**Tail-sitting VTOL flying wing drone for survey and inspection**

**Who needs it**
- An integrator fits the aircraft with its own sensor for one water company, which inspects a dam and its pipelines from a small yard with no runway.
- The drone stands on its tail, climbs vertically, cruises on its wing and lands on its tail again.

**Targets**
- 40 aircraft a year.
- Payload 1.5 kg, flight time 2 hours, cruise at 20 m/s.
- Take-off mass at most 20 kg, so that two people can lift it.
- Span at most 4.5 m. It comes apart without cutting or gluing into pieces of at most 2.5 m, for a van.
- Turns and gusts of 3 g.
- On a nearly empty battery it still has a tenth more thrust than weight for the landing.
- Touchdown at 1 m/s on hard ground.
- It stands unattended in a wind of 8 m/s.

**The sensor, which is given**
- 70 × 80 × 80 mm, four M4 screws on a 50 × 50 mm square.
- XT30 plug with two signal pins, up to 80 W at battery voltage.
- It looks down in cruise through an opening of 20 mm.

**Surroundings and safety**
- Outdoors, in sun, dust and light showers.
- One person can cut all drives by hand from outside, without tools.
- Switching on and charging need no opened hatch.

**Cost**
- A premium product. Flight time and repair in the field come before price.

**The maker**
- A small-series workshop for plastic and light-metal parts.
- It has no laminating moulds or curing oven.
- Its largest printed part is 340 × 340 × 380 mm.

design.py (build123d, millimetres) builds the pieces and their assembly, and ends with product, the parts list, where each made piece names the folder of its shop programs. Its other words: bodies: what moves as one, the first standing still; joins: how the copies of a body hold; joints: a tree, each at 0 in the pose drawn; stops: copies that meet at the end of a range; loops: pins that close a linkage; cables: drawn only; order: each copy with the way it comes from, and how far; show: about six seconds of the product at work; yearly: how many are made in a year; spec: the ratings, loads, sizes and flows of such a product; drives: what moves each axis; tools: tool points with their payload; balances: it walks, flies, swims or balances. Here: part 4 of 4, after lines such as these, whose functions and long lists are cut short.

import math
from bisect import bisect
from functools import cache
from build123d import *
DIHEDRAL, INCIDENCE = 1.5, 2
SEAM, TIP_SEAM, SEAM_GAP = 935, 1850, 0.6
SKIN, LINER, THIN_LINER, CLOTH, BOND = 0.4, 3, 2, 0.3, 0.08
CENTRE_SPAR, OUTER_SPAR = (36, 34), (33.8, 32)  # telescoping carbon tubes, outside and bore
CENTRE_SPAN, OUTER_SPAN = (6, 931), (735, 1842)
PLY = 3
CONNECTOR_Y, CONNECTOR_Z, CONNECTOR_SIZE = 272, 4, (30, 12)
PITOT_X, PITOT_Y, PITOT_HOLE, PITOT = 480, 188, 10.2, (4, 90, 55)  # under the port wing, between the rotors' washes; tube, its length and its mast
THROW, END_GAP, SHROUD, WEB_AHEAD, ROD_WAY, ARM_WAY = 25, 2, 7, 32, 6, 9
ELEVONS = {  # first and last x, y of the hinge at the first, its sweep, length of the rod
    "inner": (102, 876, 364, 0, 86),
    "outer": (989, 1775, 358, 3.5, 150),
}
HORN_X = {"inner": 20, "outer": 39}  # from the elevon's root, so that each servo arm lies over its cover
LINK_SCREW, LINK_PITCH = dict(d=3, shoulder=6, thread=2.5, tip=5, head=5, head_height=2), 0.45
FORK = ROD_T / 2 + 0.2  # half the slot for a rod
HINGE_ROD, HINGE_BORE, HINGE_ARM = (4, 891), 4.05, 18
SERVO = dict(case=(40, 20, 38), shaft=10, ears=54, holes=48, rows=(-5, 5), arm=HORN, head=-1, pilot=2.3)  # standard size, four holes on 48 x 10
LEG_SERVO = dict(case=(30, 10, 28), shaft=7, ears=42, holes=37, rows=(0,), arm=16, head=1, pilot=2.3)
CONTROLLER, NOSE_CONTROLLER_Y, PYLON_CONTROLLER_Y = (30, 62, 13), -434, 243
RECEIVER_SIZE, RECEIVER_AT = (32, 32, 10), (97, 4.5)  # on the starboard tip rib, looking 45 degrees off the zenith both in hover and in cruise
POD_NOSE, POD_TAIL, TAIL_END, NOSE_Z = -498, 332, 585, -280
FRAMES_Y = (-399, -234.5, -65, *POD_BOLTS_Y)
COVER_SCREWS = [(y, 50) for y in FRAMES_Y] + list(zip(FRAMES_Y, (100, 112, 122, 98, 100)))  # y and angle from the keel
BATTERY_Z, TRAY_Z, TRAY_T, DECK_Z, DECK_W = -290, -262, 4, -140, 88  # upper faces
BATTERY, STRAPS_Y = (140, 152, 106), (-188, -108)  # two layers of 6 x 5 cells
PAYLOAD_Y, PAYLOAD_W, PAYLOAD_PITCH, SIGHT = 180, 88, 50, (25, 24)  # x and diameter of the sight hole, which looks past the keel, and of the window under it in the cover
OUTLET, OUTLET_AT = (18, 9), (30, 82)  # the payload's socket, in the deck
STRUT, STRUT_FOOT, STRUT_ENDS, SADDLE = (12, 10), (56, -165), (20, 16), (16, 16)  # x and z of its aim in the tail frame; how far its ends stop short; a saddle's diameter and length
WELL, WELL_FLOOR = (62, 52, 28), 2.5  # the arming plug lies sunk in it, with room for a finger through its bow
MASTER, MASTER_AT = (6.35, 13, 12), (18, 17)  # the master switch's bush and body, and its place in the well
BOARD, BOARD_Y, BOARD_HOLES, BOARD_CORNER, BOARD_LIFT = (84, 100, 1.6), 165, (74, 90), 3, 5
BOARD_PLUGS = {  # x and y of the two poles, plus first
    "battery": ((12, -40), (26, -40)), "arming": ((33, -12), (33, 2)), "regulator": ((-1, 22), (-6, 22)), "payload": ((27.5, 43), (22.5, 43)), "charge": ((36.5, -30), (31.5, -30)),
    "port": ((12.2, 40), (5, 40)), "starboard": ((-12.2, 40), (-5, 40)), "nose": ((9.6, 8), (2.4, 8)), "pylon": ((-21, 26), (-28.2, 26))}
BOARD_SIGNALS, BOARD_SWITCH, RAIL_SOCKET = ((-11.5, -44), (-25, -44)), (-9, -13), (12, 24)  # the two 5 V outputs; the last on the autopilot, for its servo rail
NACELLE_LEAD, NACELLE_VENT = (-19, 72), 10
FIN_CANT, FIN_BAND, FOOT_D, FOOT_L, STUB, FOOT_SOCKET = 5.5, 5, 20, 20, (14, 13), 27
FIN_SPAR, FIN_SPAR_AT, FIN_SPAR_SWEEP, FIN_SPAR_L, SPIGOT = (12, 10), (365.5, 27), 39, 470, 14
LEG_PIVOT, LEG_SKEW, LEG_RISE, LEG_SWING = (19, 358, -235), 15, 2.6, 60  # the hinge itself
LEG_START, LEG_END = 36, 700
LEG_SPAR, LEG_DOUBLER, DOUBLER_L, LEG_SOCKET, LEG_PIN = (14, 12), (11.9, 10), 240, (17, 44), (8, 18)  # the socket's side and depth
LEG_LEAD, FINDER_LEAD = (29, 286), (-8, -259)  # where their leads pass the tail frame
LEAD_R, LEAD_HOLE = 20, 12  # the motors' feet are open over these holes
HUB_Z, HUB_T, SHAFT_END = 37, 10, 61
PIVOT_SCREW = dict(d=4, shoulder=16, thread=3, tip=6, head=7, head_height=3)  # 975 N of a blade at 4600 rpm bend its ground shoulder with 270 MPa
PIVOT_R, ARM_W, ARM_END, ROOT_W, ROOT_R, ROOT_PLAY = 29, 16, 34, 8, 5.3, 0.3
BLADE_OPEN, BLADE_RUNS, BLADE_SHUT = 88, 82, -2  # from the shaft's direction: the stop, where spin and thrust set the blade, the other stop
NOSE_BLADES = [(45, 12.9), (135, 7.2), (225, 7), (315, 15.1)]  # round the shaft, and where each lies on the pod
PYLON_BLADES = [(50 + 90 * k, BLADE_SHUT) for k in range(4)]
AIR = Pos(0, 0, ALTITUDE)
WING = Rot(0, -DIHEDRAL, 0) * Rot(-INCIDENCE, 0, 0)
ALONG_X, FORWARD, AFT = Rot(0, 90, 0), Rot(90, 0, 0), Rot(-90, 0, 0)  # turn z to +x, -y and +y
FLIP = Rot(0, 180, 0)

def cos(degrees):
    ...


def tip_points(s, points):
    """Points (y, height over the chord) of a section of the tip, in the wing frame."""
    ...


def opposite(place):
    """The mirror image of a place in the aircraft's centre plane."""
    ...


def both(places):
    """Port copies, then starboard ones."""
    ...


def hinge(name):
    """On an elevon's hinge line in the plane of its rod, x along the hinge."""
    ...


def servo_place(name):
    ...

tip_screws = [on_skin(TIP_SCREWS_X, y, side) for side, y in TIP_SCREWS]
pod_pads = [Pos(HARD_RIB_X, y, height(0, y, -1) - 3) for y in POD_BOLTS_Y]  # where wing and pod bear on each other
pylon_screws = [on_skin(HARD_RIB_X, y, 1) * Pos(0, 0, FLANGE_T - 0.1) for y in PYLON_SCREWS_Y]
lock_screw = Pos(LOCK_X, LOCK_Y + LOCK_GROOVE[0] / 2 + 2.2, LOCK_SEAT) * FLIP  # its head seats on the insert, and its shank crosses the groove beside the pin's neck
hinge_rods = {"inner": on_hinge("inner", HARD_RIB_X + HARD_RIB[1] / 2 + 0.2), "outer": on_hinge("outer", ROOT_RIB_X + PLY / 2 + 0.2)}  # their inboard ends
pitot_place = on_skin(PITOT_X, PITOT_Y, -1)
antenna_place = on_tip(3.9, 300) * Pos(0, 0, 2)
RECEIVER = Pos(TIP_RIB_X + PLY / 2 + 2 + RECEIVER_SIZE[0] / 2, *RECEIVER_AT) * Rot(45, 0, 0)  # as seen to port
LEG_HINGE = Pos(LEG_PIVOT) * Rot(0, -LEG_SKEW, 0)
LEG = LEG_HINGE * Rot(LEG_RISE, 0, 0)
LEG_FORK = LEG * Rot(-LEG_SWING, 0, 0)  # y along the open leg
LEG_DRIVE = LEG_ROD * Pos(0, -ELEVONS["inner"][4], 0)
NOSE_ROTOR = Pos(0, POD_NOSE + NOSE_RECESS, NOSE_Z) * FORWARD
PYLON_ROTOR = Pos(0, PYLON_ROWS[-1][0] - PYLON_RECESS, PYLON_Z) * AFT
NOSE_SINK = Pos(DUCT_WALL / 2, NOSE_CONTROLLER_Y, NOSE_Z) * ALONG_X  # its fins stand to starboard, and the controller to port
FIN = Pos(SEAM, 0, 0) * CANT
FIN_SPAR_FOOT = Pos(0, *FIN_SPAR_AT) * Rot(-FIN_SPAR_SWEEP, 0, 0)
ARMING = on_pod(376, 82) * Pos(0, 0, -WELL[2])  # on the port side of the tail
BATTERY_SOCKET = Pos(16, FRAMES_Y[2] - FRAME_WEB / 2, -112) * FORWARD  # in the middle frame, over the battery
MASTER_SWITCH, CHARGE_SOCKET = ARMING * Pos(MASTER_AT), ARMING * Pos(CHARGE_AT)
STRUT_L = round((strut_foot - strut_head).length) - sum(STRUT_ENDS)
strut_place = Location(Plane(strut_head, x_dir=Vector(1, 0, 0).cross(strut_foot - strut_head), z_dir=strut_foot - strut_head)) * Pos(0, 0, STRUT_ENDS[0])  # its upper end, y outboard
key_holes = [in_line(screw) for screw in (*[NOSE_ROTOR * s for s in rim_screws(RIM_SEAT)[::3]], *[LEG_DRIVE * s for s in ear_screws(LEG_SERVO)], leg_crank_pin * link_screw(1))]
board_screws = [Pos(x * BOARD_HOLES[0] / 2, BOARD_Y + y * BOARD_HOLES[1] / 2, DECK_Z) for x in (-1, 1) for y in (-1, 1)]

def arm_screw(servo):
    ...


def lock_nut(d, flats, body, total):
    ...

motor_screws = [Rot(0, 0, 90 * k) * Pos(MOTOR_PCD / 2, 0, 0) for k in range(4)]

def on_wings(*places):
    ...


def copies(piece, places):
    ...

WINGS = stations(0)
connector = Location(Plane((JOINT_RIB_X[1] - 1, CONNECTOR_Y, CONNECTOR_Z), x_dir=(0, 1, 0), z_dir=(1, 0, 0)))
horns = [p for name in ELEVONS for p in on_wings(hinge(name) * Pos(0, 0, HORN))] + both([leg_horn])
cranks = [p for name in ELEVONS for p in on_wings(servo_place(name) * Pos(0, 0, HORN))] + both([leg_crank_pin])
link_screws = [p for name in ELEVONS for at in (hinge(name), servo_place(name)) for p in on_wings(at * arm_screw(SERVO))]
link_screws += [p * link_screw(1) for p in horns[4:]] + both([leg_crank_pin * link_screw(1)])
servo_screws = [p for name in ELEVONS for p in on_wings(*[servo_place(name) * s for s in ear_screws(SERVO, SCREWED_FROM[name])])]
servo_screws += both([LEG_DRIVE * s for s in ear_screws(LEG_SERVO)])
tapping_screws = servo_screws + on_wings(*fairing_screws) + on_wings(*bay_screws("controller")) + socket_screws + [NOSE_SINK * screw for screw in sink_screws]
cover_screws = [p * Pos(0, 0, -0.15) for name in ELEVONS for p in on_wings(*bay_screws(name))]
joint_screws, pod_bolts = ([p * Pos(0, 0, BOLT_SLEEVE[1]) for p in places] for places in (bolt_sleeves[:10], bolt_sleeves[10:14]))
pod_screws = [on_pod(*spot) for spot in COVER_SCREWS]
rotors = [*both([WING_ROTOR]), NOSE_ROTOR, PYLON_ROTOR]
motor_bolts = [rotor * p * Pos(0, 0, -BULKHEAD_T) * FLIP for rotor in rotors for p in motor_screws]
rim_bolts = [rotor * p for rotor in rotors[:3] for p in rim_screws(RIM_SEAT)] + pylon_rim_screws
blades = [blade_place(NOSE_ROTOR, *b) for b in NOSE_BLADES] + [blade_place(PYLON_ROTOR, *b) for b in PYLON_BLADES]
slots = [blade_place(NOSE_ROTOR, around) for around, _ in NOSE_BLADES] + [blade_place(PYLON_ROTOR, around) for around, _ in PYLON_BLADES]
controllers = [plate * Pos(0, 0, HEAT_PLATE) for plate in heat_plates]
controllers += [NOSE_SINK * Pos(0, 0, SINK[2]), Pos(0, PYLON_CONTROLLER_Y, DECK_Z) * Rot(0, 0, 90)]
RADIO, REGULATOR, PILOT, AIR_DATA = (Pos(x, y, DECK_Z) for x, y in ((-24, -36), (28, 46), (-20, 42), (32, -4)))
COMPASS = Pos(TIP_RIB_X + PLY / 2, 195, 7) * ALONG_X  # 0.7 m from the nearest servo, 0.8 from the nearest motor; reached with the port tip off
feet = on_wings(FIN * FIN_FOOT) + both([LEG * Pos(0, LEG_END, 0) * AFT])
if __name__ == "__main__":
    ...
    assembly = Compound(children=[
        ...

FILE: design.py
        *copies(lock_nut(3, 5.5, 2.4, 4), [p * Pos(ARM_W / 2, 0, 0) * ALONG_X for p in blades] + [p * Pos(0, 0, -PLY) * FLIP for p in board_screws]),  # Lock nut
    ])


# ================================================================ the product
def point(place, *local):
    return [round(v, 3) for v in (AIR * place * Pos(*local or (0, 0, 0))).position]


def way(place, *local):
    return [round(v, 5) for v in (place * Pos(*local or (0, 0, 1))).position - place.position]


def made(material, finish, *names):
    return {name: {"folder": name.lower().replace(" ", "_"), "material": material, "finish": finish} for name in names}


def bought(name, finish, grams, material="ABS", **more):
    return {"bought": name, "finish": finish, "material": material, "grams": grams, **more}


def carbon_tube(sizes, length):
    grams = round(math.pi / 4 * (sizes[0] ** 2 - sizes[1] ** 2) * length * 1.55e-3)
    return bought(f"roll-wrapped carbon fibre tube {sizes[0]} x {sizes[1]}, ground to -0.05, bore +0.1, {length} long, ends chamfered", "black plastic", grams, "carbon fibre")


def foam_sheet(thickness, square_metres):
    return bought(f"flat PMI foam sheet {thickness} mm, 32 kg/m3, kit-cut by its supplier, with glass cloth 49 g/m2", "white foam", round(square_metres * (32 * thickness + 90)), "foam")


def glass_tape(width, metres):
    """With its epoxy."""
    return bought(f"glass fibre tape {width} mm, 80 g/m2", "white fabric", round(0.16 * width * metres), "fabric")


def stainless(name):
    return {"bought": name, "material": "stainless steel 304", "finish": "stainless steel"}


def blackened(name):
    return {"bought": name, "material": "stainless steel 304", "finish": "blackened steel"}


def thread(male, d, pitch, z0, z1, place=Location()):
    return {"male": male, "d": d, "pitch": pitch, "from": list((place * Pos(0, 0, z0)).position), "to": list((place * Pos(0, 0, z1)).position)}


def shouldered(name, grams, pitch, sizes):
    """A shoulder screw of class 12.9."""
    threads = [thread(True, sizes["thread"], pitch, -sizes["shoulder"], -sizes["shoulder"] - sizes["tip"])]
    return bought(f"shoulder screw {sizes['d']} f9 x {sizes['shoulder']}, M{sizes['thread']}, {name}", "zinc steel", grams, "alloy steel 42CrMo4", threads=threads)


def servo_arm(name, servo):
    seat = -LINK_SCREW["shoulder"]
    return bought(name, "aluminium", 4, "aluminium 6061-T6", threads=[thread(False, LINK_SCREW["thread"], LINK_PITCH, seat, seat + FORK - 4, arm_screw(servo))])


def motor(name, stator=150, rotor=95):
    return {
        "stator": bought(name, "#2a2a2a paint", stator, "aluminium 6061-T6", threads=[thread(False, 4, 0.7, 0, 7, p) for p in motor_screws]),
        "rotor": bought(name, "black paint", rotor, "aluminium 6061-T6",
                        threads=[thread(True, 8, 1.25, SHAFT_END, HUB_Z + HUB_T), thread(False, 3, 0.5, SHAFT_END, SHAFT_END - 10)])}


WHITE = "white paint"
WING_MOTOR = motor("sensorless brushless outrunner motor 5116, 320 rpm/V, 44 V, 45 A lasting and 65 A for a minute, 2100 W, with two shielded ball bearings")
LIFT_MOTOR = motor("sensorless brushless outrunner motor 5116, 140 rpm/V, 44 V, 20 A lasting and 28 A for a minute, 1000 W, with two shielded ball bearings")
NOSE_MOTOR = motor("sensorless brushless outrunner motor 6214, 170 rpm/V, 44 V, 32 A lasting and 46 A for a minute, 1600 W, with two shielded ball bearings", 190, 120)
ELEVON_SERVO = "digital servo 40 x 20 x 38, 7.4 V, steel gears 300:1, ball-raced output, magnetic encoder, 3.2 N m stall, with forked arm"
RETRACT_SERVO = "digital wing servo 30 x 10 x 28, 7.4 V, steel gears 350:1, potentiometer, 1.2 N m stall, with forked arm"
HINGE_BEARING = "spherical plain bearing 4 x 12 x 5, plastic, dry-running, 15 degrees of tilt, 700 N"
CARBON_CLOTH = "carbon cloth 93 g/m2, two plies at 0 and 45 degrees"
RUB_FILM = "self-adhesive polyurethane erosion tape 0.15 mm, clear, with a slick top coat"
pieces = {
    **made("ASA", WHITE, *[f"{side} {panel} wing {face} skin" for side in ("Port", "Starboard") for panel in ("inner", "outer") for face in ("upper", "lower")],
           "Inner elevon skin A", "Inner elevon skin B", "Outer elevon skin A", "Outer elevon skin B", "Pod shell", "Pod cover", "Leg shell",
           "Fin shell A", "Fin shell B", "Port pylon shell", "Starboard pylon shell"),
    **made("PA12", WHITE, "Port tip", "Starboard tip", "Port tip fairing", "Starboard tip fairing", "Port fin root", "Starboard fin root", "Nacelle", "Pylon flange",
           "Tail fairing", "Inner servo cover", "Port servo cover", "Starboard servo cover", "Leg root", "Tail frame"),
    **made("PA12", "white plastic", "Hard rib", "Port joint rib", "Starboard joint rib", "Port inner servo bay", "Starboard inner servo bay", "Port outer servo bay",
           "Starboard outer servo bay", "Controller bay", "Inner horn rib", "Inner end rib", "Outer horn rib", "Outer end rib", "Leg collar", "Fin head", "Pylon collar", "Receiver shelf"),
    **made("PA12", "dark grey plastic", "Nose frame", "Front frame", "Middle frame", "Main frame", "Front keel", "Rear keel", "Spine"),
    **made("PA12", "black paint", "Spinner"),
    **made("PA12", "#383838 paint", "Nose cone"),
    **made("plywood", "plywood", "Centre rib", "Centre hinge rib", "Inner rear spar", "Outer rear spar", "Root rib", "Outer rib A", "Outer rib B", "Outer rib C",
           "Inner elevon rib", "Outer elevon rib A", "Outer elevon rib B", "Battery tray", "Payload tray", "Avionics deck"),
    **made("plywood", WHITE, "Centre end rib", "Bay rib", "Tip rib"),
    **made("aluminium 6061-T6", "aluminium", "Dihedral brace", "Lock pin", "Short rod", "Long rod", "Spinner backplate", "Motor bulkhead", "Bolt sleeve", "Fork sleeve"),
    **made("aluminium 5052-H32", WHITE, "Controller cover"),
    **made("aluminium 7075-T6", "aluminium", "Yoke"),
    **made("aluminium 7075-T6", WHITE, "Leg fork", "Leg knuckle"),
    **made("TPU", "white plastic", "Leg buffer"),
    **made("foam", "dark grey foam", "Damping pad"),
    **made("FR4", "green", "Power board"),
    "Centre spar": carbon_tube(CENTRE_SPAR, CENTRE_SPAN[1] - CENTRE_SPAN[0]),
    "Outer spar": carbon_tube(OUTER_SPAR, OUTER_SPAN[1] - OUTER_SPAN[0]),
    "Leg spar": carbon_tube(LEG_SPAR, LEG_END + STUB[1] - LEG_START),
    "Fin spar": carbon_tube(FIN_SPAR, FIN_SPAR_L),
    "Leg doubler": carbon_tube(LEG_DOUBLER, DOUBLER_L),
    "Pod strut": carbon_tube(STRUT, STRUT_L),
    "Hinge bearing": bought(HINGE_BEARING, "black plastic", 0.3, "PA6-GF30"), "Hinge ball": bought(HINGE_BEARING, "yellow plastic", 0.2, "acetal (POM)"),
    "Foot stub": carbon_tube(LEG_SPAR, FOOT_SOCKET + STUB[1]),
    "Hinge rod": bought(f"pultruded carbon fibre rod {HINGE_ROD[0]} h8, {HINGE_ROD[1]} long, ends chamfered", "black plastic", 17, "carbon fibre"),
    "Inner upper liner": foam_sheet(LINER, 0.261), "Port inner lower liner": foam_sheet(LINER, 0.222), "Starboard inner lower liner": foam_sheet(LINER, 0.222),
    "Port outer upper liner": foam_sheet(LINER, 0.224), "Starboard outer upper liner": foam_sheet(LINER, 0.224),
    "Port outer lower liner": foam_sheet(LINER, 0.204), "Starboard outer lower liner": foam_sheet(LINER, 0.204),
    "Inner elevon liner": foam_sheet(THIN_LINER, 0.107), "Outer elevon liner A": foam_sheet(THIN_LINER, 0.088), "Outer elevon liner B": foam_sheet(THIN_LINER, 0.088),
    "Fin liner A": foam_sheet(THIN_LINER, 0.055), "Fin liner B": foam_sheet(THIN_LINER, 0.055),
    "Inner nose tape": glass_tape(55, 0.83), "Port outer nose tape": glass_tape(55, 0.83), "Starboard outer nose tape": glass_tape(55, 0.83),
    "Inner elevon tape": glass_tape(55, 0.73), "Outer elevon tape": glass_tape(55, 0.72), "Fin tape": glass_tape(30, 0.46),
    "Port pylon lining": bought(CARBON_CLOTH, "black plastic", 23, "carbon fibre"), "Starboard pylon lining": bought(CARBON_CLOTH, "black plastic", 19, "carbon fibre"),
    "Leg tape": bought("glass fibre tape 15 mm, 160 g/m2", "white fabric", 3, "fabric"),
    "Blanking plug": bought("blanking plug for a 7 mm hole", "white rubber", 0.1, "TPE"),
    "Foot": bought("rubber ferrule for 14 mm tube", "light grey rubber", 5, "rubber EPDM"),
    "Wing motor stator": WING_MOTOR["stator"], "Wing motor rotor": WING_MOTOR["rotor"],
    "Lift motor stator": LIFT_MOTOR["stator"], "Lift motor rotor": LIFT_MOTOR["rotor"],
    "Nose motor stator": NOSE_MOTOR["stator"], "Nose motor rotor": NOSE_MOTOR["rotor"],
    "Heat sink": bought("finned heat sink 54 x 60 x 18 with flanged base, 1.8 K/W at 3 m/s", "black paint", 33, "aluminium 6063-T6"),
    "Cover rub tape": bought(RUB_FILM, "clear", 6, "TPU"), "Shell rub tape": bought(RUB_FILM, "clear", 6, "TPU"),
    "Window pane": bought("transparent nylon 12 pane, 36 across, 0.5 thick, hard-coated, with a self-adhesive rim", "clear", 0.5, "PA12"),
    "Wing propeller": bought("carbon propeller 15.4 x 8, two blades", "#222222 plastic", 45, "carbon fibre"),
    "Folding propeller blade": bought("carbon folding propeller blade 23 x 10, 8 mm root, 4 mm bushed eye", "#262626 plastic", 32, "carbon fibre"),
    "Elevon servo": bought(ELEVON_SERVO, "black plastic", 56), "Elevon servo arm": servo_arm(ELEVON_SERVO, SERVO),
    "Leg servo": bought(RETRACT_SERVO, "black plastic", 24), "Leg servo arm": servo_arm(RETRACT_SERVO, LEG_SERVO),
    "Motor controller": bought("brushless motor controller 12S 60 A, with active brake", "#b02020 paint", 55, "aluminium 6061-T6"),
    "Battery": bought("lithium-ion battery pack 12S5P 21700, 43.2 V 25 Ah, 1080 Wh, cells of 30 A and at most 19 milliohm, with 125 A fuse, protection board and thermistor", "#2050a0 plastic", 4460),
    "Battery strap": bought("hook-and-loop strap 20 x 600", "black fabric", 10, "fabric"),
    "Battery socket": bought("QS8 panel connector, male, 125 A, 250 A for 30 s", "black plastic", 16, "PA6"),
    "Battery plug": bought("QS8-S anti-spark connector, female, 125 A, 250 A for 30 s", "black plastic", 16, "PA6"),
    "Arming socket": bought("QS8-S anti-spark panel connector, female, 125 A, 250 A for 30 s", "black plastic", 16, "PA6"),
    "Arming plug": bought("QS8 shunt plug with pull bow, male, 125 A, 250 A for 30 s, the stop switch of the drives", "red plastic", 16, "PA6"),
    "Charge socket": bought("XT60 panel connector, female, 30 A", "yellow plastic", 6, "PA6"),
    "Payload socket": bought("XT30 panel connector with two signal pins, female, 15 A", "black plastic", 4, "PA6"),
    "Master switch": bought("sealed miniature toggle switch with locking lever, two poles, 60 V DC 1 A", "stainless steel", 6, threads=[thread(True, MASTER[0], 0.635, 6, -WELL_FLOOR)]),
    "Switch nut": bought("panel nut 1/4-40", "stainless steel", 0.4, "brass C360", threads=[thread(False, MASTER[0], 0.635, 0, 1.6)]),
    "Panel socket": bought("blind-mate socket with an insert that floats 0.5, 9 pins and 1 coaxial contact", "black plastic", 8, "PA6"),
    "Panel plug": bought("blind-mate plug, 9 pins and 1 coaxial contact", "black plastic", 8, "PA6"),
    "Autopilot": bought("flight controller 5 V 1.5 W, with two supply inputs that back each other, a 20 A servo rail on an XT30, three inertial units, two barometers, CAN, 14 outputs", "orange plastic", 75),
    "Compass": bought("three-axis magnetometer 5 V, CAN", "black plastic", 4),
    "Pitot probe": bought("pitot-static probe 4 x 90 on a 55 mm mast", "white paint", 9, "aluminium 6061-T6"),
    "Data radio": bought("data radio 900 MHz 5 V 3 W, two antenna ports", "#404850 plastic", 25),
    "Antenna": bought("stub antenna 900 MHz", "black plastic", 8),
    "Servo regulator": bought("step-down regulator 12S to 7.4 V 10 A, 20 A peak", "#305030 plastic", 30),
    "Air data sensor": bought("differential pressure sensor 5 V", "#404850 plastic", 5),
    "Satellite receiver": bought("GNSS receiver with 25 mm patch antenna, 5 V 0.12 A, CAN", "black plastic", 18),
    "Range finder": bought("laser range finder 5 V, 50 m", "black plastic", 9),
    "Board spacer": bought("nylon spacer 6 x 3.2 x 5", "white plastic", 0.2, "PA6"),
    "Cover screw": bought("countersunk thread-forming screw 3 x 10", "blackened steel", 0.6, "stainless steel 304", threads=[thread(True, 3, -1.3, -1.5, -10)]),
    "Hatch screw with nylon patch": bought("washer-head socket screw M3 x 6, head 8", "blackened steel", 0.8, "stainless steel 304", threads=[thread(True, 3, 0.5, 0, -6)]),
    "Lock screw with nylon patch": blackened("ISO4762 M4x20"), "Joint screw with thread lock": stainless("ISO4762 M5x20"), "Pod bolt with nylon patch": stainless("ISO4762 M5x20"),
    "Fork bolt with thread lock": stainless("ISO4762 M5x25"),
    "Motor screw with thread lock": stainless("ISO4762 M4x8"), "Spinner screw with thread lock": blackened("ISO4762 M3x12"),
    "Pivot screw": shouldered("zinc flake", 2.6, 0.5, PIVOT_SCREW), "Link screw with nylon patch": shouldered("zinc flake, with nylon patch", 0.8, LINK_PITCH, LINK_SCREW),
    "Rim screw with nylon patch": stainless("ISO7380 M3x6"),
    "Board screw": stainless("ISO4762 M3x16"), "Skin screw with nylon patch": blackened("ISO7380 M3x6"),
    "Pylon screw with nylon patch": stainless("ISO10642 M4x10"), "Tapping screw": blackened("TAPPING 2.9x9.5"),
    "Lock nut": stainless("ISO10511 M3"), "Shaft nut": stainless("ISO7040 M8"), "Shaft washer": stainless("ISO7089 M8"),
    "Spring plunger": bought("smooth ball spring plunger 4 x 11, ball 3, travel 0.9, 8 to 18 N", "stainless steel", 0.7, "stainless steel 303"),
    "Joint insert": {"bought": "INSERT M5x8"}, "Lock insert": {"bought": "INSERT M4x8"},
    "M3 insert": {"bought": "INSERT M3x4"}, "M4 insert": {"bought": "INSERT M4x6"}, "M5 insert": {"bought": "INSERT M5x8"},
    "Leg pin": stainless("ISO2338 8x18"),
}

# "glue" is epoxy in the airframe, retaining compound on the plungers, heat-conducting adhesive under three controllers, and foam tape under the avionics, which peels off
# "press" is heat-setting for the inserts, and the grip of the contacts for the power plugs
bodies, joins, joints, loops, stops, drives, order = {"airframe": []}, [], [], [], [], [], []
SIDES = ("port", "starboard")
UP = way(Rot(-INCIDENCE, 0, 0))


def some(name, first, count=1):
    return [f"{name}-{first + k}" for k in range(count)]


def put(what, direction=None, travel=0):
    step = {"put": [what] if isinstance(what, str) else what}
    return {**step, "from": direction, "travel": travel} if direction else step

def driven_in(name, first, places, travel, sense=1):
    """Screws, pins and inserts, each along its own axis."""
    return [put(f"{name}-{first + k}", way(place, 0, 0, sense), travel) for k, place in enumerate(places)]


def group(name, parts):
    order.append({"group": name, "steps": parts})
    return "@" + name


def join(kind, first, *others):
    joins.extend([first, other, kind] for other in others)


def hinged(name, on, moves, place, axis, **more):
    joints.append({"name": name, "type": "hinge", "on": on, "moves": moves, "at": point(place), "axis": axis, **more})


def linkage(name, parts, arm, link, pins, pivot, servo, k, span, case, rating, **more):
    """A servo, its arm and a rod turn the body in a parallelogram; k counts the six of them."""
    axis = way(pivot, 1, 0, 0)
    bodies.update({name: [*parts, pins[0]], f"{name} arm": [arm, pins[1]], f"{name} rod": [link]})
    hinged(name + " servo", "airframe", f"{name} arm", servo, axis, range=span, **more)
    hinged(name, "airframe", name, pivot, axis)
    hinged(name + " rod", f"{name} arm", f"{name} rod", cranks[k], axis)
    loops.append({"between": [f"{name} rod", name], "at": point(horns[k]), "axis": axis})
    drives.append({"joint": name + " servo", "by": [case, arm], **rating})


def link_screwed(n):
    return put(f"Link screw with nylon patch-{n}", way(link_screws[n - 1]), 12)


def bearing(n):
    return [f"Hinge bearing-{n}", f"Hinge ball-{n}"]


def lined(name, skin, liner, direction, *more):
    """A skin with its liner, as a group: the skin is the mould in which that is laid."""
    join("glue", skin, liner)
    return group(name, [put(skin), put(liner, direction, 60), *more])


def elevon(name, s):
    """Builds an elevon aside. Gives the wing's bearings for it, the steps that seat its servo, and those that hang it in the wing.

    Its hinge rod lies shut in between a rib and the fin's tongue or the tip, and draws out again when these are off.
    """
    k, wing, kind = 2 * list(ELEVONS).index(name) + s, WINGS[s], name.capitalize()
    upper, lower = (f"{kind} elevon skin {'AB'[(s + face) % 2]}-{s + 1}" for face in (0, 1))
    horn, end, tape = (f"{kind} {piece}-{s + 1}" for piece in ("horn rib", "end rib", "elevon tape"))
    liners = some("Inner elevon liner", 2 * s + 1, 2) if name == "inner" else [f"Outer elevon liner {'AB'[(s + face) % 2]}-{s + 1}" for face in (0, 1)]
    link, first = f"{'Short' if name == 'inner' else 'Long'} rod-{s + 1}", 2 * k - s + 1
    *seats, middle = (bearing(4 * k + n) for n in (1, 2, 3, 4))
    body, case, arm = f"{SIDES[s]} {name} elevon", f"Elevon servo-{k + 1}", f"Elevon servo arm-{k + 1}"
    ribs = some("Inner elevon rib", 2 * s + 1, 2) if name == "inner" else [f"Outer elevon rib {letter}-{s + 1}" for letter in "AB"]
    linkage(body, [upper, lower, *liners, tape, horn, end, *ribs, *middle], arm, link, [f"Link screw with nylon patch-{first + more}" for more in (0, 2)],
            on_wings(hinge(name))[s], on_wings(servo_place(name))[s], k, [-THROW, THROW], case, {"rated": 2, "peak": 3.2, "speed": 400})
    join("glue", tape, upper, lower)
    join("glue", liners[0], *ribs)
    join("glue", liners[1], *ribs)
    join("glue", horn, upper, lower)
    join("glue", end, upper, lower)
    join("glue", upper, lower)
    join("glue", ribs[0], middle[0])
    outward, up, down = way(on_wings(hinge_rods[name])[s]), way(wing), way(wing, 0, 0, -1)
    horned = group(body + " horn", [put(horn), put(link, way(horns[k], 0, -1, 0), 20), {**link_screwed(first), "travel": HORN_X[name] + 8}])
    bushed = group(body + " rib", [put(ribs[0]), put(middle, outboard[s], 8)])
    built = lined(body, lower, liners[1], up, put(tape, up, 45), {"put": [bushed, ribs[1]], "path": [way(wing, 0, 24, 4), way(wing, 0, 0, 40)]}, put([horned, end], up, 45),
                  put(lined(body + " upper skin", upper, liners[0], down), up, 45))
    seat = [put([case, arm], down, 45), *driven_in("Tapping screw", 4 * k + 1, servo_screws[4 * k:4 * k + 4], 12)]
    hang = [{"put": [built], "path": [way(horns[k], 0, 26, 0), way(wing, 0, 300, 0)]}, put(f"Hinge rod-{k + 1}", outward, 900), link_screwed(first + 2)]
    return seats, seat, hang


def motor_unit(k):
    kind, n = (("Wing", 1), ("Wing", 2), ("Nose", 1), ("Lift", 1))[k]
    return group(f"motor {k + 1}", [put(f"Motor bulkhead-{k + 1}"), put([f"{kind} motor stator-{n}", f"{kind} motor rotor-{n}"], way(rotors[k]), 15),
                                    *driven_in("Motor screw with thread lock", 4 * k + 1, motor_bolts[4 * k:4 * k + 4], 14)])


def motor_fitted(k):
    """The motor on its bulkhead goes into its seat, and the radial screws hold it."""
    return [put(motor_unit(k), way(rotors[k]), 40), *driven_in("Rim screw with nylon patch", 4 * k + 1, rim_bolts[4 * k:4 * k + 4], 14)]


def tapped_in(first, count):
    return driven_in("Tapping screw", first, tapping_screws[first - 1:first - 1 + count], 14)


def covered(cover, first, s):
    return [put(cover, way(WINGS[s], 0, 0, -1), 30), *driven_in("Cover screw", first, cover_screws[first - 1:first + 5], 12)]


def taped(half, side, *more):
    return lined(f"pod {half.lower()}", f"Pod {half.lower()}-1", f"{half} rub tape-1", [side, 0, 0], *more)


outboard = [way(WINGS[s], 1 - 2 * s, 0, 0) for s in (0, 1)]
inboard = [[-v for v in w] for w in outboard]

# Centre panel: ribs and rear spar are slotted together, and the tube is pushed through them
sequence, skinning = [put("Dihedral brace-1")], []
for s, n in enumerate((1, 2)):
    side, up, down, ahead = SIDES[s].capitalize(), way(WINGS[s]), way(WINGS[s], 0, 0, -1), way(WINGS[s], 0, -1, 0)
    spar, joint, web, hard, end = f"Centre spar-{n}", f"{side} joint rib-1", f"Inner rear spar-{n}", f"Hard rib-{n}", f"Centre end rib-{n}"
    ribs, bays, nuts = [f"Centre hinge rib-{n}", *some("Centre rib", 2 * s + 1, 2)], [f"{side} inner servo bay-1", f"Controller bay-{n}"], [*some("Joint insert", 5 * s + 1, 5), f"Lock insert-{n}"]
    upper, lower = (f"{side} inner wing {face} skin-1" for face in ("upper", "lower"))
    liners, tape = [f"Inner upper liner-{n}", f"{side} inner lower liner-1"], f"Inner nose tape-{n}"
    seats, seat, hang = elevon("inner", s)
    fitted = group(f"{SIDES[s]} joint rib", [put(joint), put([*nuts[:5], f"Panel socket-{n}"], outboard[s], 22), put(nuts[5], down, 24), put(seats[1], inboard[s], 8)])
    ladder = group(f"{SIDES[s]} centre frame", [
        put(web), put(ribs, ahead, 50), put(end, inboard[s], 70), put(hard, inboard[s], 10), put(fitted, outboard[s], 10), put([*seats[0], *seats[2]], outboard[s], 8),
        put(spar, outboard[s], 940), *driven_in("M4 insert", 2 * s + 1, on_wings(*pylon_screws)[2 * s:2 * s + 2], 10)])
    sequence.append(put(ladder, outboard[s], 110))
    skin = lined(f"{SIDES[s]} centre lower skin", lower, liners[1], up, put(tape, up, 60), put(bays, up, 60), *seat, *[put("Pitot probe-1", way(WING * pitot_place), 15)] * (s == 0))
    controller = group(f"{SIDES[s]} controller", [put(f"Controller cover-{n}"), put(f"Motor controller-{n}", up, 10)])
    skinning += [put(skin, down, 90), *hang, put(lined(f"{SIDES[s]} centre upper skin", upper, liners[0], down), UP, 90),
                 *covered(f"Inner servo cover-{n}", 6 * s + 1, s), put(controller, down, 30), *tapped_in(4 * s + 27, 4)]
    join("glue", spar, "Dihedral brace-1", joint, hard, end, *ribs)
    join("glue", web, joint, hard, end, *ribs)
    join("glue", upper, lower, tape, joint, web, hard, end)
    join("glue", lower, tape, *bays, joint, web, hard, end)
    join("glue", liners[0], bays[0], end, *ribs)
    join("glue", liners[1], end, *ribs)
    join("glue", f"Controller cover-{n}", f"Motor controller-{n}")
    join("glue", joint, f"Panel socket-{n}")
    join("press", joint, *nuts)
    join("press", hard, *some("M4 insert", 2 * s + 1, 2))
    for carrier, (ring, _) in zip((end, joint, ribs[0]), seats):
        join("glue", carrier, ring)
join("glue", "Pitot probe-1", "Port inner wing lower skin-1", "Port inner lower liner-1")
sequence += skinning

# Nacelles, fins, outer panels and tips
for s, n in enumerate((1, 2)):
    side, up, down = SIDES[s].capitalize(), way(WINGS[s]), way(WINGS[s], 0, 0, -1)
    nacelle = group(f"{SIDES[s]} nacelle", [put(f"Nacelle-{n}"), *motor_fitted(s)])
    root, head, halves = f"{side} fin root-1", f"Fin head-{n}", [f"Fin shell {half}-{n}" for half in "AB"]
    fin, along_spar = on_wings(FIN)[s], way(on_wings(FIN * FIN_SPAR_FOOT)[s])
    left, right = way(fin, 1, 0, 0), way(fin, -1, 0, 0)
    fin_unit = group(f"{SIDES[s]} fin", [
        put(root), put(f"Fin spar-{n}", along_spar, 80), put(head, along_spar, 40),
        put(lined(f"{SIDES[s]} fin half A", halves[0], f"Fin liner A-{n}", right, put(f"Fin tape-{n}", right, 25)), left, 35),
        put(lined(f"{SIDES[s]} fin half B", halves[1], f"Fin liner B-{n}", left), right, 25),
        put(f"Foot stub-{n}", way(feet[s]), 32), put(f"Foot-{n}", way(feet[s]), 18)])
    join("glue", halves[0], halves[1])
    join("glue", f"Fin tape-{n}", *halves)
    join("glue", f"Fin liner A-{n}", f"Fin liner B-{n}")
    join("glue", f"Foot stub-{n}", head, f"Foot-{n}")
    join("glue", root, f"Fin spar-{n}", *halves)
    join("glue", head, f"Fin spar-{n}", *halves)
    spar, web, bay = f"Outer spar-{n}", f"Outer rear spar-{n}", f"{side} outer servo bay-1"
    ribs = [f"{name}-{n}" for name in ("Root rib", "Bay rib", "Outer rib A", "Outer rib B", "Outer rib C", "Tip rib")]
    upper, lower, pins = f"{side} outer wing upper skin-1", f"{side} outer wing lower skin-1", some("Lock pin", 2 * s + 1, 2)
    liners, tape = [f"{side} outer {face} liner-1" for face in ("upper", "lower")], f"{side} outer nose tape-1"
    seats, seat, hang = elevon("outer", s)
    outward = way(on_wings(hinge_rods["outer"])[s])
    inward = [-v for v in outward]
    skin = lined(f"{SIDES[s]} lower skin", lower, liners[1], up, put(tape, up, 60), put(bay, up, 60), *seat)
    sensor = group("receiver", [put("Receiver shelf-1"), put("Satellite receiver-1", way(opposite(WING * RECEIVER)), 12)]) if s else "Compass-1"
    panel_unit = group(f"{SIDES[s]} outer panel", [
        put(web), put(ribs[2:5], way(WINGS[s], 0, -1, 0), 50), put(ribs[1], inward, 45), put(ribs[0], inward, 10), put(ribs[5], outward, 10), put([copy for pair in seats for copy in pair], outboard[s], 8),
        put(spar, inboard[s], 1120), put([*pins, f"Panel plug-{n}"], inboard[s], 60), put(sensor, outboard[s], 10),
        put(skin, down, 70), *hang, put(lined(f"{SIDES[s]} upper skin", upper, liners[0], down), up, 70), *covered(f"{side} servo cover-1", 6 * s + 13, s)])
    join("glue", spar, *ribs)
    join("glue", web, *ribs)
    join("glue", upper, lower, tape, web, *ribs[:2], ribs[5])
    join("glue", lower, tape, bay, web, *ribs[:2], ribs[5])
    join("glue", liners[0], bay, *ribs[1:5])
    join("glue", liners[1], *ribs[1:5])
    join("glue", ribs[0], *pins, f"Panel plug-{n}")
    join("glue", ribs[1], *pins)
    for carrier, (ring, _) in zip((ribs[1], ribs[5], ribs[3]), seats):
        join("glue", carrier, ring)
    seats = on_wings(*tip_screws)[8 * s:8 * s + 8]
    tip_unit = group(f"{SIDES[s]} tip", [
        put(f"{side} tip-1"), *driven_in("M3 insert", 8 * s + 1, seats, 8), put(f"Antenna-{n}", way(on_wings(antenna_place)[s]), 15),
        put(f"{side} tip fairing-1", way(on_wings(antenna_place)[s]), 25), *tapped_in(3 * s + 21, 3)])
    join("press", f"{side} tip-1", *some("M3 insert", 8 * s + 1, 8))
    join("glue", f"{side} tip-1", f"Antenna-{n}")
    sequence += [put(nacelle, down, 60), put(fin_unit, up, 60), put(some("Bolt sleeve", 5 * s + 1, 5), outboard[s], 14),
                 *driven_in("Joint screw with thread lock", 5 * s + 1, joint_screws[5 * s:5 * s + 5], 24),
                 put(panel_unit, outboard[s], 260), *driven_in("Lock screw with nylon patch", n, [on_wings(lock_screw)[s]], 45),
                 put(tip_unit, outboard[s], 50), *driven_in("Skin screw with nylon patch", 8 * s + 1, seats, 10)]
join("glue", "Tip rib-1", "Compass-1")
join("glue", "Receiver shelf-1", "Tip rib-2", "Satellite receiver-1")

# Pod, legs and pylon
frames = ["Nose frame-1", "Front frame-1", "Middle frame-1", "Main frame-1", "Tail frame-1"]
tray, battery_tray, deck = "Payload tray-1", "Battery tray-1", "Avionics deck-1"
tail, legs = [put(frames[4])], []
for s, n in enumerate((1, 2)):
    place, body, shells = both([LEG])[s], f"{SIDES[s]} leg", some("Leg shell", 2 * s + 1, 2)
    knuckle, spar, collar, foot = f"Leg knuckle-{n}", f"Leg spar-{n}", f"Leg collar-{n}", f"Foot-{n + 2}"
    fork, buffer, root, doubler, pin = (f"Leg {piece}-{n}" for piece in ("fork", "buffer", "root", "doubler", "pin"))
    case, arm, link, pins = f"Leg servo-{n}", f"Leg servo arm-{n}", f"Short rod-{n + 2}", [f"Link screw with nylon patch-{n + more}" for more in (8, 10)]
    tapes = some("Leg tape", 2 * s + 1, 2)
    hand, drive = 1 - 2 * s, both([LEG_DRIVE])[s]
    aft, out = way(place, 0, 1, 0), way(place, hand, 0, 0)
    linkage(body, [knuckle, root, spar, doubler, collar, foot, *shells, *tapes], arm, link, pins, both([LEG_HINGE])[s], drive, s + 4,
            [-LEG_SWING, 0], case, {"rated": 0.7, "peak": 1.2, "speed": 60}, lifted=True)
    stops.append({"joint": body + " servo", "at": -LEG_SWING, "between": [knuckle, buffer]})
    doubled = group(body + " spar", [put(spar), put(doubler, way(place, 0, -1, 0), DOUBLER_L + 5)])
    leg = group(body, [put(knuckle), put(root, aft, 55), put(doubled, aft, 60), put(collar, aft, 35), put(shells[0], way(place, 1, 0, 0), 30), put(tapes, way(place, -1, 0, 0), 30),
                       put(shells[1], way(place, -1, 0, 0), 30), put(foot, aft, 18), put(link, way(horns[s + 4], 0, -1, 0), 25), link_screwed(n + 8)])
    tail += [{"put": [f"Fork sleeve-{n}"], "path": [[0, -24, 0], [-3.3 * hand, 0, 0], [0, 0, 20], [2 * hand, 0, 14], [80 * hand, 0, 0]]},
             {"put": [f"Bolt sleeve-{n + 14}"], "path": [[0, -30, 0], [80 * hand, 0, 0]]}, {"put": [case, arm], "path": [way(drive, 0, 0, 12), [80 * hand, 0, 0]]}, *tapped_in(2 * s + 17, 2)]
    forked = group(body + " in its fork", [put(fork), put(buffer, way(both([LEG_FORK])[s]), 30), put(leg, way(drive, 0, 1, 0), 120), put(pin, out, 22)])
    bolts = [{"put": [bolt], "path": [[0, -46, 0], [70 * hand, 0, -55]]} for bolt in some("Fork bolt with thread lock", 2 * s + 1, 2)]
    legs += [put(forked, way(drive, 0, 1, 0), 120), *bolts, link_screwed(n + 10)]
    join("press", fork, pin)
    join("glue", fork, buffer)
    join("glue", knuckle, root)
    join("glue", spar, knuckle, doubler, collar, foot)
    join("glue", shells[0], shells[1], root, collar, *tapes)
    join("glue", shells[1], root, collar, *tapes)
on_deck = ["Damping pad-1", "Data radio-1", "Servo regulator-1", "Air data sensor-1", "Motor controller-4", "Payload socket-1"]
fitted_deck = group("avionics deck", [
    put(deck), put(some("Board spacer", 1, 4), [0, 0, 1], 10), put("Power board-1", [0, 0, 1], 10), put(some("Board screw", 1, 4), [0, 0, 1], 20),
    put(some("Lock nut", 9, 4), [0, 0, -1], 12), put(on_deck, [0, 0, 1], 14), put("Autopilot-1", [0, 0, 1], 10)])
tail_unit = group("tail frame", [*tail, put("Range finder-1", [0, 1, 0], 60), *legs])
cooled = group("nose controller", [put("Heat sink-1"), put("Motor controller-3", [1, 0, 0], 10)])
nose_unit = group("nose frame", [put(frames[0]), {"put": [cooled], "path": [[20, 0, 0], [0, -5, 0], [60, 0, 0]]}, *tapped_in(41, 2), *motor_fitted(2)])
fairing_unit = group("tail fairing", [put("Tail fairing-1"), {"put": ["Master switch-1"], "path": [way(ARMING, 0, 0, -21), [0, -70, 0]]},
                                      put(["Switch nut-1", "Arming socket-1", "Charge socket-1"], way(ARMING), 45), *tapped_in(37, 4)])
middle_unit = group("middle frame", [put(frames[2]), put("Battery socket-1", way(BATTERY_SOCKET), 20), *tapped_in(35, 2)])
pegged = lambda what, lift, along: {"put": [what], "path": [[0, 0, lift], [0, along, 0]]}
pod = group("pod", [
    put(tray), put(frames[3], [0, -1, 0], 20), pegged(fitted_deck, 11, 190), pegged(middle_unit, -4, -30), pegged(battery_tray, 5, -20), pegged(frames[1], -5, -20), pegged(tail_unit, -4, 45),
    put("Pod strut-1", way(strut_place, 0, 1, 0), 40), put("Pod strut-2", way(opposite(strut_place), 0, 1, 0), 40), put(["Front keel-1", "Rear keel-1"], [0, 0, -1], 30), put("Spine-1", [0, 0, 1], 30),
    put(taped("Shell", -1), [-1, 0, 0], 120), put(nose_unit, [1, 0, 0], 120), put(fairing_unit, [0, 1, 0.06], 60),
    *driven_in("M3 insert", 17, pod_screws, 8), *driven_in("M5 insert", 1, on_wings(*pod_pads), 12),
    *driven_in("Blanking plug", 1, [opposite(p) for p in key_holes], 5)])
join("press", "Pod shell-1", *some("Blanking plug", 1, len(key_holes)))
join("glue", "Pod cover-1", "Window pane-1")
join("glue", "Front keel-1", *frames[:3], "Pod shell-1")
join("glue", "Rear keel-1", *frames[2:], "Pod shell-1")
join("glue", "Spine-1", *frames[:3], "Pod shell-1")
join("glue", "Pod shell-1", *frames)
join("glue", battery_tray, *frames[1:3])
join("glue", tray, *frames[3:])
join("glue", deck, *frames[2:], *on_deck)
join("glue", "Damping pad-1", "Autopilot-1")
join("glue", "Heat sink-1", "Motor controller-3")
for strut in some("Pod strut", 1, 2):
    join("glue", strut, *frames[3:])
join("glue", frames[4], "Range finder-1", "Tail fairing-1")
pylon_halves = ["Port pylon shell-1", "Starboard pylon shell-1"]
join("glue", "Pylon flange-1", *pylon_halves)
join("glue", "Pylon collar-1", *pylon_halves)
join("glue", "Port pylon lining-1", pylon_halves[1])
join("glue", *pylon_halves)
for k, (y, _) in enumerate(COVER_SCREWS):
    join("press", frames[FRAMES_Y.index(y)], f"M3 insert-{k + 17}")
for k in range(4):
    join("press", frames[3 + k % 2], f"M5 insert-{k + 1}")
for socket, plug in (("Battery socket-1", "Battery plug-1"), ("Arming socket-1", "Arming plug-1")):
    join("press", socket, plug)
for strap in some("Battery strap", 1, 2):
    join("tie", strap, battery_tray, "Battery-1")
clothed = [lined(f"{side} pylon half", pylon_halves[s], f"{side.capitalize()} pylon lining-1", [2 * s - 1, 0, 0]) for s, side in enumerate(SIDES)]
pylon_unit = group("pylon", [put("Pylon flange-1"), put(clothed[0], [1, 0, 0.04], 80), put("Pylon collar-1", [-1, 0, 0], 40), put(clothed[1], [-1, 0, 0.04], 70), *motor_fitted(3)])
sequence += [put(pod, [0, 0, -1], 60), *driven_in("Bolt sleeve", 11, pod_bolts, 75), *driven_in("Pod bolt with nylon patch", 1, pod_bolts, 80),
             put(pylon_unit, UP, 60), *driven_in("Pylon screw with nylon patch", 1, on_wings(*pylon_screws), 14),
             put("Battery-1", [1, 0, 0], 200), {"put": some("Battery strap", 1, 2), "in_place": "wound"}, {"put": ["Battery plug-1"], "path": [[0, -10, 0], [100, 0, 0]]},
             put(taped("Cover", 1, put("Window pane-1", [0, 0, -1], 10)), [1, 0, 0], 120), *driven_in("Hatch screw with nylon patch", 1, pod_screws, 10)]

# Rotors: seen from ahead, the wing pair turns clockwise, nose and pylon the other way.
# Hover at 17 kg, trimmed and with the torques balanced: each wing rotor 49 N (8200 rpm, 1.15 N m, 42 A), the nose 47 N (3700 rpm, 1.55 N m, 29 A), the pylon 22 N (0.75 N m).
# The spent pack sags from 39.6 to 33.2 V at 140 A. A wing rotor then gives 62 N (9300 rpm, 50 A, 31.5 V) and the nose 60 N (4200 rpm, 36 A): trimmed, 1.28 times the weight.
# A full pack gives 1.5 times: 73 N (10000 rpm, 59 A) and 71 N (4600 rpm, 43 A).
rpm = lambda turns: turns * 6
for s, n in enumerate((1, 2)):
    name = f"{SIDES[s]} rotor"
    stack = [f"{piece}-{n}" for piece in ("Spinner backplate", "Wing propeller", "Shaft washer", "Shaft nut", "Spinner", "Spinner screw with thread lock")]
    bodies[name] = [f"Wing motor rotor-{n}", *stack]
    hinged(name, "airframe", name, rotors[s], way(rotors[s], 0, 0, -1))
    drives.append({"joint": name, "by": [f"Wing motor stator-{n}", f"Wing motor rotor-{n}"], "rated": 1.3, "peak": 1.75, "speed": rpm(10000)})
    sequence += [put(piece, way(rotors[s]), 45) for piece in stack]
unfolded = {}
for s, (name, lying, kind, rated, peak) in enumerate((("nose", NOSE_BLADES, "Nose", 1.8, 2.5), ("pylon", PYLON_BLADES, "Lift", 1.35, 1.9))):
    rotor, yoke, clamp = f"{name} rotor", f"Yoke-{s + 1}", [f"Shaft washer-{s + 3}", f"Shaft nut-{s + 3}"]
    if name == "nose":
        clamp += ["Nose cone-1", "Spinner screw with thread lock-3"]
    bodies[rotor] = [f"{kind} motor rotor-1", yoke, *clamp]
    folds = {f"{name} blade {k + 1}": BLADE_OPEN - angle for k, (_, angle) in enumerate(lying)}
    hinged(rotor, "airframe", rotor, rotors[s + 2], [0, -1, 0], after=folds)  # until 250 rpm open them, the nose blades slide round on the rub tape with about 1 N
    drives.append({"joint": rotor, "by": [f"{kind} motor stator-1", f"{kind} motor rotor-1"], "rated": rated, "peak": peak, "speed": rpm(4600)})
    hub = [put(yoke)]
    for k, (fold, swing) in enumerate(folds.items(), 4 * s):
        blade, plunger, pin, nut = (f"{piece}-{k + 1}" for piece in ("Folding propeller blade", "Spring plunger", "Pivot screw", "Lock nut"))
        bodies[fold] = [blade]
        bodies[rotor] += [plunger, pin, nut]
        join("glue", yoke, plunger)
        hinged(fold, rotor, fold, blades[k], way(blades[k], 1, 0, 0), range=[0, swing], holds_by=[plunger, blade], lifted=True)
        stops += [{"joint": fold, "at": swing, "between": [blade, yoke]},
                  {"joint": fold, "at": 0, "between": [blade, yoke if s else "Cover rub tape-1" if lying[k][0] < 180 else "Shell rub tape-1"]}]
        hub += [put(plunger, way(slots[k]), 25), put(blade, way(slots[k]), 25), put(pin, way(blades[k], -1, 0, 0), 26), put(nut, way(blades[k], 1, 0, 0), 10)]
    unfolded.update(folds)
    sequence += [put(group(f"{name} propeller", hub), way(rotors[s + 2]), 320), *[put(piece, way(rotors[s + 2]), 25) for piece in clamp]]
order += [*sequence, put("Arming plug-1", way(ARMING), 30)]


def lead(d, colour, *corners):
    """A cable on the airframe: straight runs between the corners, which are rounded."""
    corners = [Vector(c) for c in corners]
    runs = [(b - a).normalized() for a, b in zip(corners, corners[1:])]
    spots = [(corners[0], runs[0])]
    for corner, before, after in zip(corners[1:], runs, runs[1:]):
        back = 3.3 * d * math.tan(math.radians(before.get_angle(after) / 2))
        spots += [(corner - before * back, before), (corner + after * back, after)]
    spots.append((corners[-1], runs[-1]))
    return {"d": d, "finish": f"{colour} rubber", "through": [["airframe", point(Pos(p)), [round(v, 4) for v in run]] for p, run in spots]}


def spots(place, *points):
    return [(place * Pos(p)).position for p in points]


def in_wing(s, *points, place=Location()):
    """Points of the port wing, or their images to starboard."""
    return [Vector(p.X * (1 - 2 * s), p.Y, p.Z) for p in spots(WING * place, *points)]


def rising(start, z):
    return [start, (*start[:2], z)]


def from_board(plug, pole, z):
    x, y = BOARD_PLUGS[plug][pole]
    return rising((x, BOARD_Y + y, BOARD_TOP), z)


def from_pilot(end, k, z):
    """Out of the socket at the autopilot's front (-1) or rear (1) end, at its place k."""
    return rising(tuple(spots(PILOT, (3 * k - 16.5, 34 * end, 21))[0]), z)


def phase_lead(rotor, x, y):
    """The last corner before a hole in a motor bulkhead, and the motor's winding."""
    return spots(rotor, *[(x * LEAD_R * cos(45), y * LEAD_R * cos(45), z) for z in (-22, 7)])


BOARD_TOP, POLES, THICK, POWER, PHASES, SERVO_LEAD, SIGNAL, COAX = DECK_Z + BOARD_LIFT + BOARD[2], ("red", "black"), 6.3, 4.5, 6, 3.2, 2.4, 1.8
WING_PHASES = 9.7  # three 12 AWG wires, since no air cools them inside the wing; nose and pylon have 16 AWG

# Rails
#   43.2 V, 75 A in hover and 140 A for seconds, where the autopilot limits it: battery with its 125 A slow fuse, QS8 plug, power board with its shunts, which read to 200 A, on 8 AWG
#   charge, 10 A: XT60 in the arming well, 16 AWG, an XT30 and a 15 A fuse on the board, ahead of the arming plug
#   motor bus: behind the arming plug, which is pulled to cut all ten drives; XT60 and 12 AWG to each of the four 60 A controllers
#   7.4 V 10 A, 20 A peak: regulator on a 5 A fuse of the motor bus; 16 AWG and an XT30 to the servo rail of the autopilot (six servos, 16 A all stalled)
#   payload, 43.2 V on a 3 A fuse of the motor bus, and CAN from the autopilot: socket in the deck
#   5 V 3 A, twice: two converters on the board, each behind its fuse, a damping resistor and a pole of the master switch, on the autopilot's two supply inputs. Either carries the whole 1.25 A:
#     autopilot 0.3, radio 0.6, range finder 0.15, satellite receiver 0.12, compass and air data sensor 0.05
# A wing controller draws 59 A at most, the nose's 43 and the pylon's 28. Each feeds its motor through three sleeved phases with bullet plugs; it needs no sensor, and brakes the motor.
# Controllers and servos have a three-core lead each from the autopilot; the leads of outer servos, antennas, compass and satellite receiver go through the panel plugs.
# The battery's leads leave its top and end in the plug over it, so that they come out with it. The cover stays on for switching and charging.
cables = []
to_nose = lambda x, y, z: [(x, y, -100), (x, -30, -131), (x, -75, -131), (x, -130, -160), (x, -250, -160), *spots(NOSE_SINK, (z, 130, 9), (z, CONTROLLER[1] / 2, 9))]
for pole, colour in enumerate(POLES):
    x, z = BATTERY_SOCKET.position.X + 14 * pole - 7, BATTERY_SOCKET.position.Z
    cables += [
        lead(THICK, colour, (x, -132, BATTERY_Z + BATTERY[2]), (x, -132, z), *spots(BATTERY_SOCKET, (14 * pole - 7, 0, 29))),
        lead(THICK, colour, *spots(BATTERY_SOCKET, (14 * pole - 7, 0, -14)), (x, -30, z), (x + 12, 30, -78), *from_board("battery", pole, -78)[::-1]),
        lead(THICK, "red", *from_board("arming", pole, -84 - 12 * pole), (-18 - 6 * pole, 240, -80 - 12 * pole), *spots(ARMING, (7 - 14 * pole, 0, -52 + 10 * pole), (7 - 14 * pole, 0, -14))),
        lead(POWER, colour, *from_board("nose", pole, -92), *to_nose(10 - 5 * pole, 30, 6 * pole - 6)),
        lead(POWER, colour, *from_board("pylon", pole, -100), *rising((-20 - 6 * pole, 238, DECK_Z + 16), -100)[::-1]),
        lead(SIGNAL, colour, *from_board("regulator", pole, -102), (16 - 3 * pole, 100, -102), *rising((34 - 3 * pole, 63, DECK_Z + 16), -110)[::-1]),
        lead(SIGNAL, colour, *from_board("payload", pole, -98), *rising((OUTLET_AT[0] + 5 - 4 * pole, OUTLET_AT[1], DECK_Z + 6), -98)[::-1]),
        lead(2.8, colour, *from_board("charge", pole, -106), (-24 - 4 * pole, 240, -106), *spots(CHARGE_SOCKET, (3.6 - 7.2 * pole, 0, -46), (3.6 - 7.2 * pole, 0, -12))),
        lead(3, "grey", *from_pilot(1, 6 - 2 * pole, -106), *rising((BOARD_SIGNALS[pole][0], BOARD_Y + BOARD_SIGNALS[pole][1], BOARD_TOP), -106)[::-1]),
        lead(2.8, colour, *rising((24 - 3 * pole, 63, DECK_Z + 16), -104 + 4 * pole), *rising(tuple(spots(PILOT, (RAIL_SOCKET[0] + 2.5 - 5 * pole, RAIL_SOCKET[1], 21))[0]), -104 + 4 * pole)[::-1])]
for s, side in enumerate(SIDES):
    hand = 1 - 2 * s
    along = lambda y, x=12: in_wing(s, (x, y, -42), (x, y, 6))
    to_controller = lambda lane, y: [*along(lane), *in_wing(s, (590, lane, 6), (750, y, 12)), *spots(controllers[s], (0, y - 265, 34), (0, y - 265, 16))]
    to_panel = lambda lane, y: [*along(lane), *in_wing(s, (590, lane, 6), (750, y, CONNECTOR_Z + 2), (connector.position.X - 10, y, CONNECTOR_Z))]
    from_panel = lambda y: in_wing(s, (connector.position.X + 28, y, CONNECTOR_Z), (972, y, CONNECTOR_Z))
    to_tip = lambda y: in_wing(s, (1005, y + 26, 3), (1060, y + 34, 3), (1150, y, 6), (1300, y, 6))
    slot = 8 - 7 * s
    under_spar = [(RECEIVER.position.X, y, z) for y, z in ((238, 6), (175, -8), (RECEIVER_AT[0] + RECEIVER_AT[1] + 8, -8), RECEIVER_AT)]
    tip_sensor = in_wing(s, *under_spar) if s else in_wing(s, (0, 43, 24), (0, 0, 24), (0, 0, 6), place=COMPASS)
    cables += [lead(POWER, colour, *from_board(side, pole, -100), *to_controller(215 + 6 * pole, 286 + 5 * pole)) for pole, colour in enumerate(POLES)]
    cables += [
        lead(WING_PHASES, "black", *spots(controllers[s], (0, -31, 10), (0, -52, 10)), *in_wing(s, (831, 170, 37), (838, 122, 37), (850, NACELLE_LEAD[1], 12),
             (SEAM + NACELLE_LEAD[0], NACELLE_LEAD[1], 12), (SEAM + NACELLE_LEAD[0], NACELLE_LEAD[1], -48)), *phase_lead(rotors[s], -hand, 1)),
        lead(SIGNAL, "white", *from_pilot(1, slot, -74), (hand * 12, 180, -70), *to_controller(208, 280)),
        lead(SERVO_LEAD, "grey", *from_pilot(1, slot + 1, -68), (hand * 12, 180, -62), *to_panel(203, CONNECTOR_Y + 3)),
        lead(SERVO_LEAD, "grey", *from_pilot(1, slot + 2, -80), (hand * 21, 200, -76), *along(228, 18), *in_wing(s, (158, 228, 6), (158, 250, 0)), *in_wing(s, (36, -10, 0), place=servo_place("inner"))),
        lead(COAX, "brown", *rising((-21 - 6 * s, -55, DECK_Z + 17), -104), (hand * 12 - 14, 50, -62), (hand * 12, 180, -55), *to_panel(198, CONNECTOR_Y - 3)),
        lead(SERVO_LEAD, "grey", *from_panel(CONNECTOR_Y + 3), *in_wing(s, (1000, 282, -2)), *in_wing(s, (36, 78, -2), (36, 30, -2), place=servo_place("outer"))),
        lead(COAX, "brown", *from_panel(CONNECTOR_Y - 3), *to_tip(250), *in_wing(s, (TIP_SEAM, 250, 2), *[tip_points(k / 2, [(250 + 4 * k, 2)])[0] for k in range(2, 8)]),
             *in_wing(s, (-22, 0, -14), (-22, 0, 5), (-14, 0, 5), place=antenna_place)),
        lead(SERVO_LEAD, "grey", *from_pilot(1, 11 - 7 * s, -94), (hand * 20, 236, -100), (hand * LEG_LEAD[0], LEG_LEAD[1], -112), *[Vector(hand * p.X, p.Y, p.Z) for p in spots(LEG_DRIVE, (19, 8, 5))]),
        lead(SIGNAL, "grey", *from_pilot(1, 7 - 4 * s, -86), (hand * 8, 180, -66), *to_panel(194, CONNECTOR_Y - 9)),
        lead(SIGNAL, "grey", *from_panel(CONNECTOR_Y - 9), *to_tip(238), *tip_sensor)]
cables += [
    lead(PHASES, "black", *spots(NOSE_SINK, (10, -CONTROLLER[1] / 2, 10)), *phase_lead(NOSE_ROTOR, 1, -1)),
    lead(PHASES, "black", (31, 249, DECK_Z + 7), (52, 249, DECK_Z + 7), (52, 249, -80), (0, 233, -56), (0, 233, 70), (0, 420, 180), *phase_lead(PYLON_ROTOR, 1, -1)),
    lead(SIGNAL, "white", *from_pilot(1, 0, -96), (-38, 200, -96), *rising((-26, 249, DECK_Z + 16), -104)[::-1]),
    lead(SIGNAL, "white", *from_pilot(-1, 11, -100), *to_nose(1, -8, 6)),
    lead(SIGNAL, "grey", *from_pilot(-1, 4, -106), *rising((-24, -17, DECK_Z + 17), -106)[::-1]),
    lead(SIGNAL, "grey", *from_pilot(-1, 10, -108), *rising(tuple(spots(AIR_DATA, (-3, 0, 11))[0]), -108)[::-1]),
    lead(SIGNAL, "grey", *from_pilot(1, 5, -92), (-56, 125, -92), (-56, 200, -238), (-18, 250, -253), (-18, 272, -253), *[(FINDER_LEAD[0], y, FINDER_LEAD[1]) for y in (298, POD_TAIL)]),
    lead(3, "grey", *rising((BOARD_SWITCH[0], BOARD_Y + BOARD_SWITCH[1], BOARD_TOP), -96), (-30, 240, -96), *spots(MASTER_SWITCH, (0, 0, -50), (0, 0, -WELL_FLOOR - 11))),
    lead(SIGNAL, "grey", *from_pilot(1, 10, -104), *rising((OUTLET_AT[0] - 5, OUTLET_AT[1], DECK_Z + 6), -104)[::-1]),
    *[lead(3, "clear", *rising(tuple(spots(AIR_DATA, (3, y, 11))[0]), -100), (48, 70, -66), (24, 130, -56), *in_wing(0, (16, PITOT_Y - y, -42), (16, PITOT_Y - y, 6), (PITOT_X, PITOT_Y - y, 6)),
           *in_wing(0, (0, y, -12), place=pitot_place)) for y in (2, -2)]]  # total and static pressure


surfaces = lambda port, starboard: {f"{side} {name} elevon servo": angle for side, angle in zip(SIDES, (port, starboard)) for name in ELEVONS}
turned = lambda wing, lift: {"port rotor": wing, "starboard rotor": wing, "nose rotor": lift, "pylon rotor": lift}

product = {
    "name": "VTOL flying wing drone, tail-sitting aircraft",
    "yearly": 40,
    "balances": True,
    "pieces": pieces,
    "bodies": bodies,
    "joins": joins,
    "joints": joints,
    "loops": loops,
    "stops": stops,
    "drives": drives,
    "tools": [{"on": tray, "at": point(Pos(0, PAYLOAD_Y, TRAY_Z)), "payload_kg": 1.5}],  # the payload is the user's, and isn't drawn
    "cables": cables,
    "order": order,
    "show": [
        {"move": {**turned(720, 0), **surfaces(20, -20)}, "seconds": 1, "steady": True},
        {"move": {**turned(1440, 0), **surfaces(-20, 20)}, "seconds": 1, "steady": True},
        {"move": {**turned(2160, 0), **surfaces(THROW, THROW), **unfolded}, "seconds": 1, "steady": True},
        {"move": {**turned(3240, 720), **surfaces(0, 0), "port leg servo": -LEG_SWING, "starboard leg servo": -LEG_SWING}, "seconds": 1.5, "steady": True},
        {"move": turned(4320, 1800), "seconds": 1.5, "steady": True}],
    "spec": {"grams": 13500, "size": [4000, None, None], "volts": 43.2, "watts": 400, "run_hours": 2, "use": "outdoor"},
}
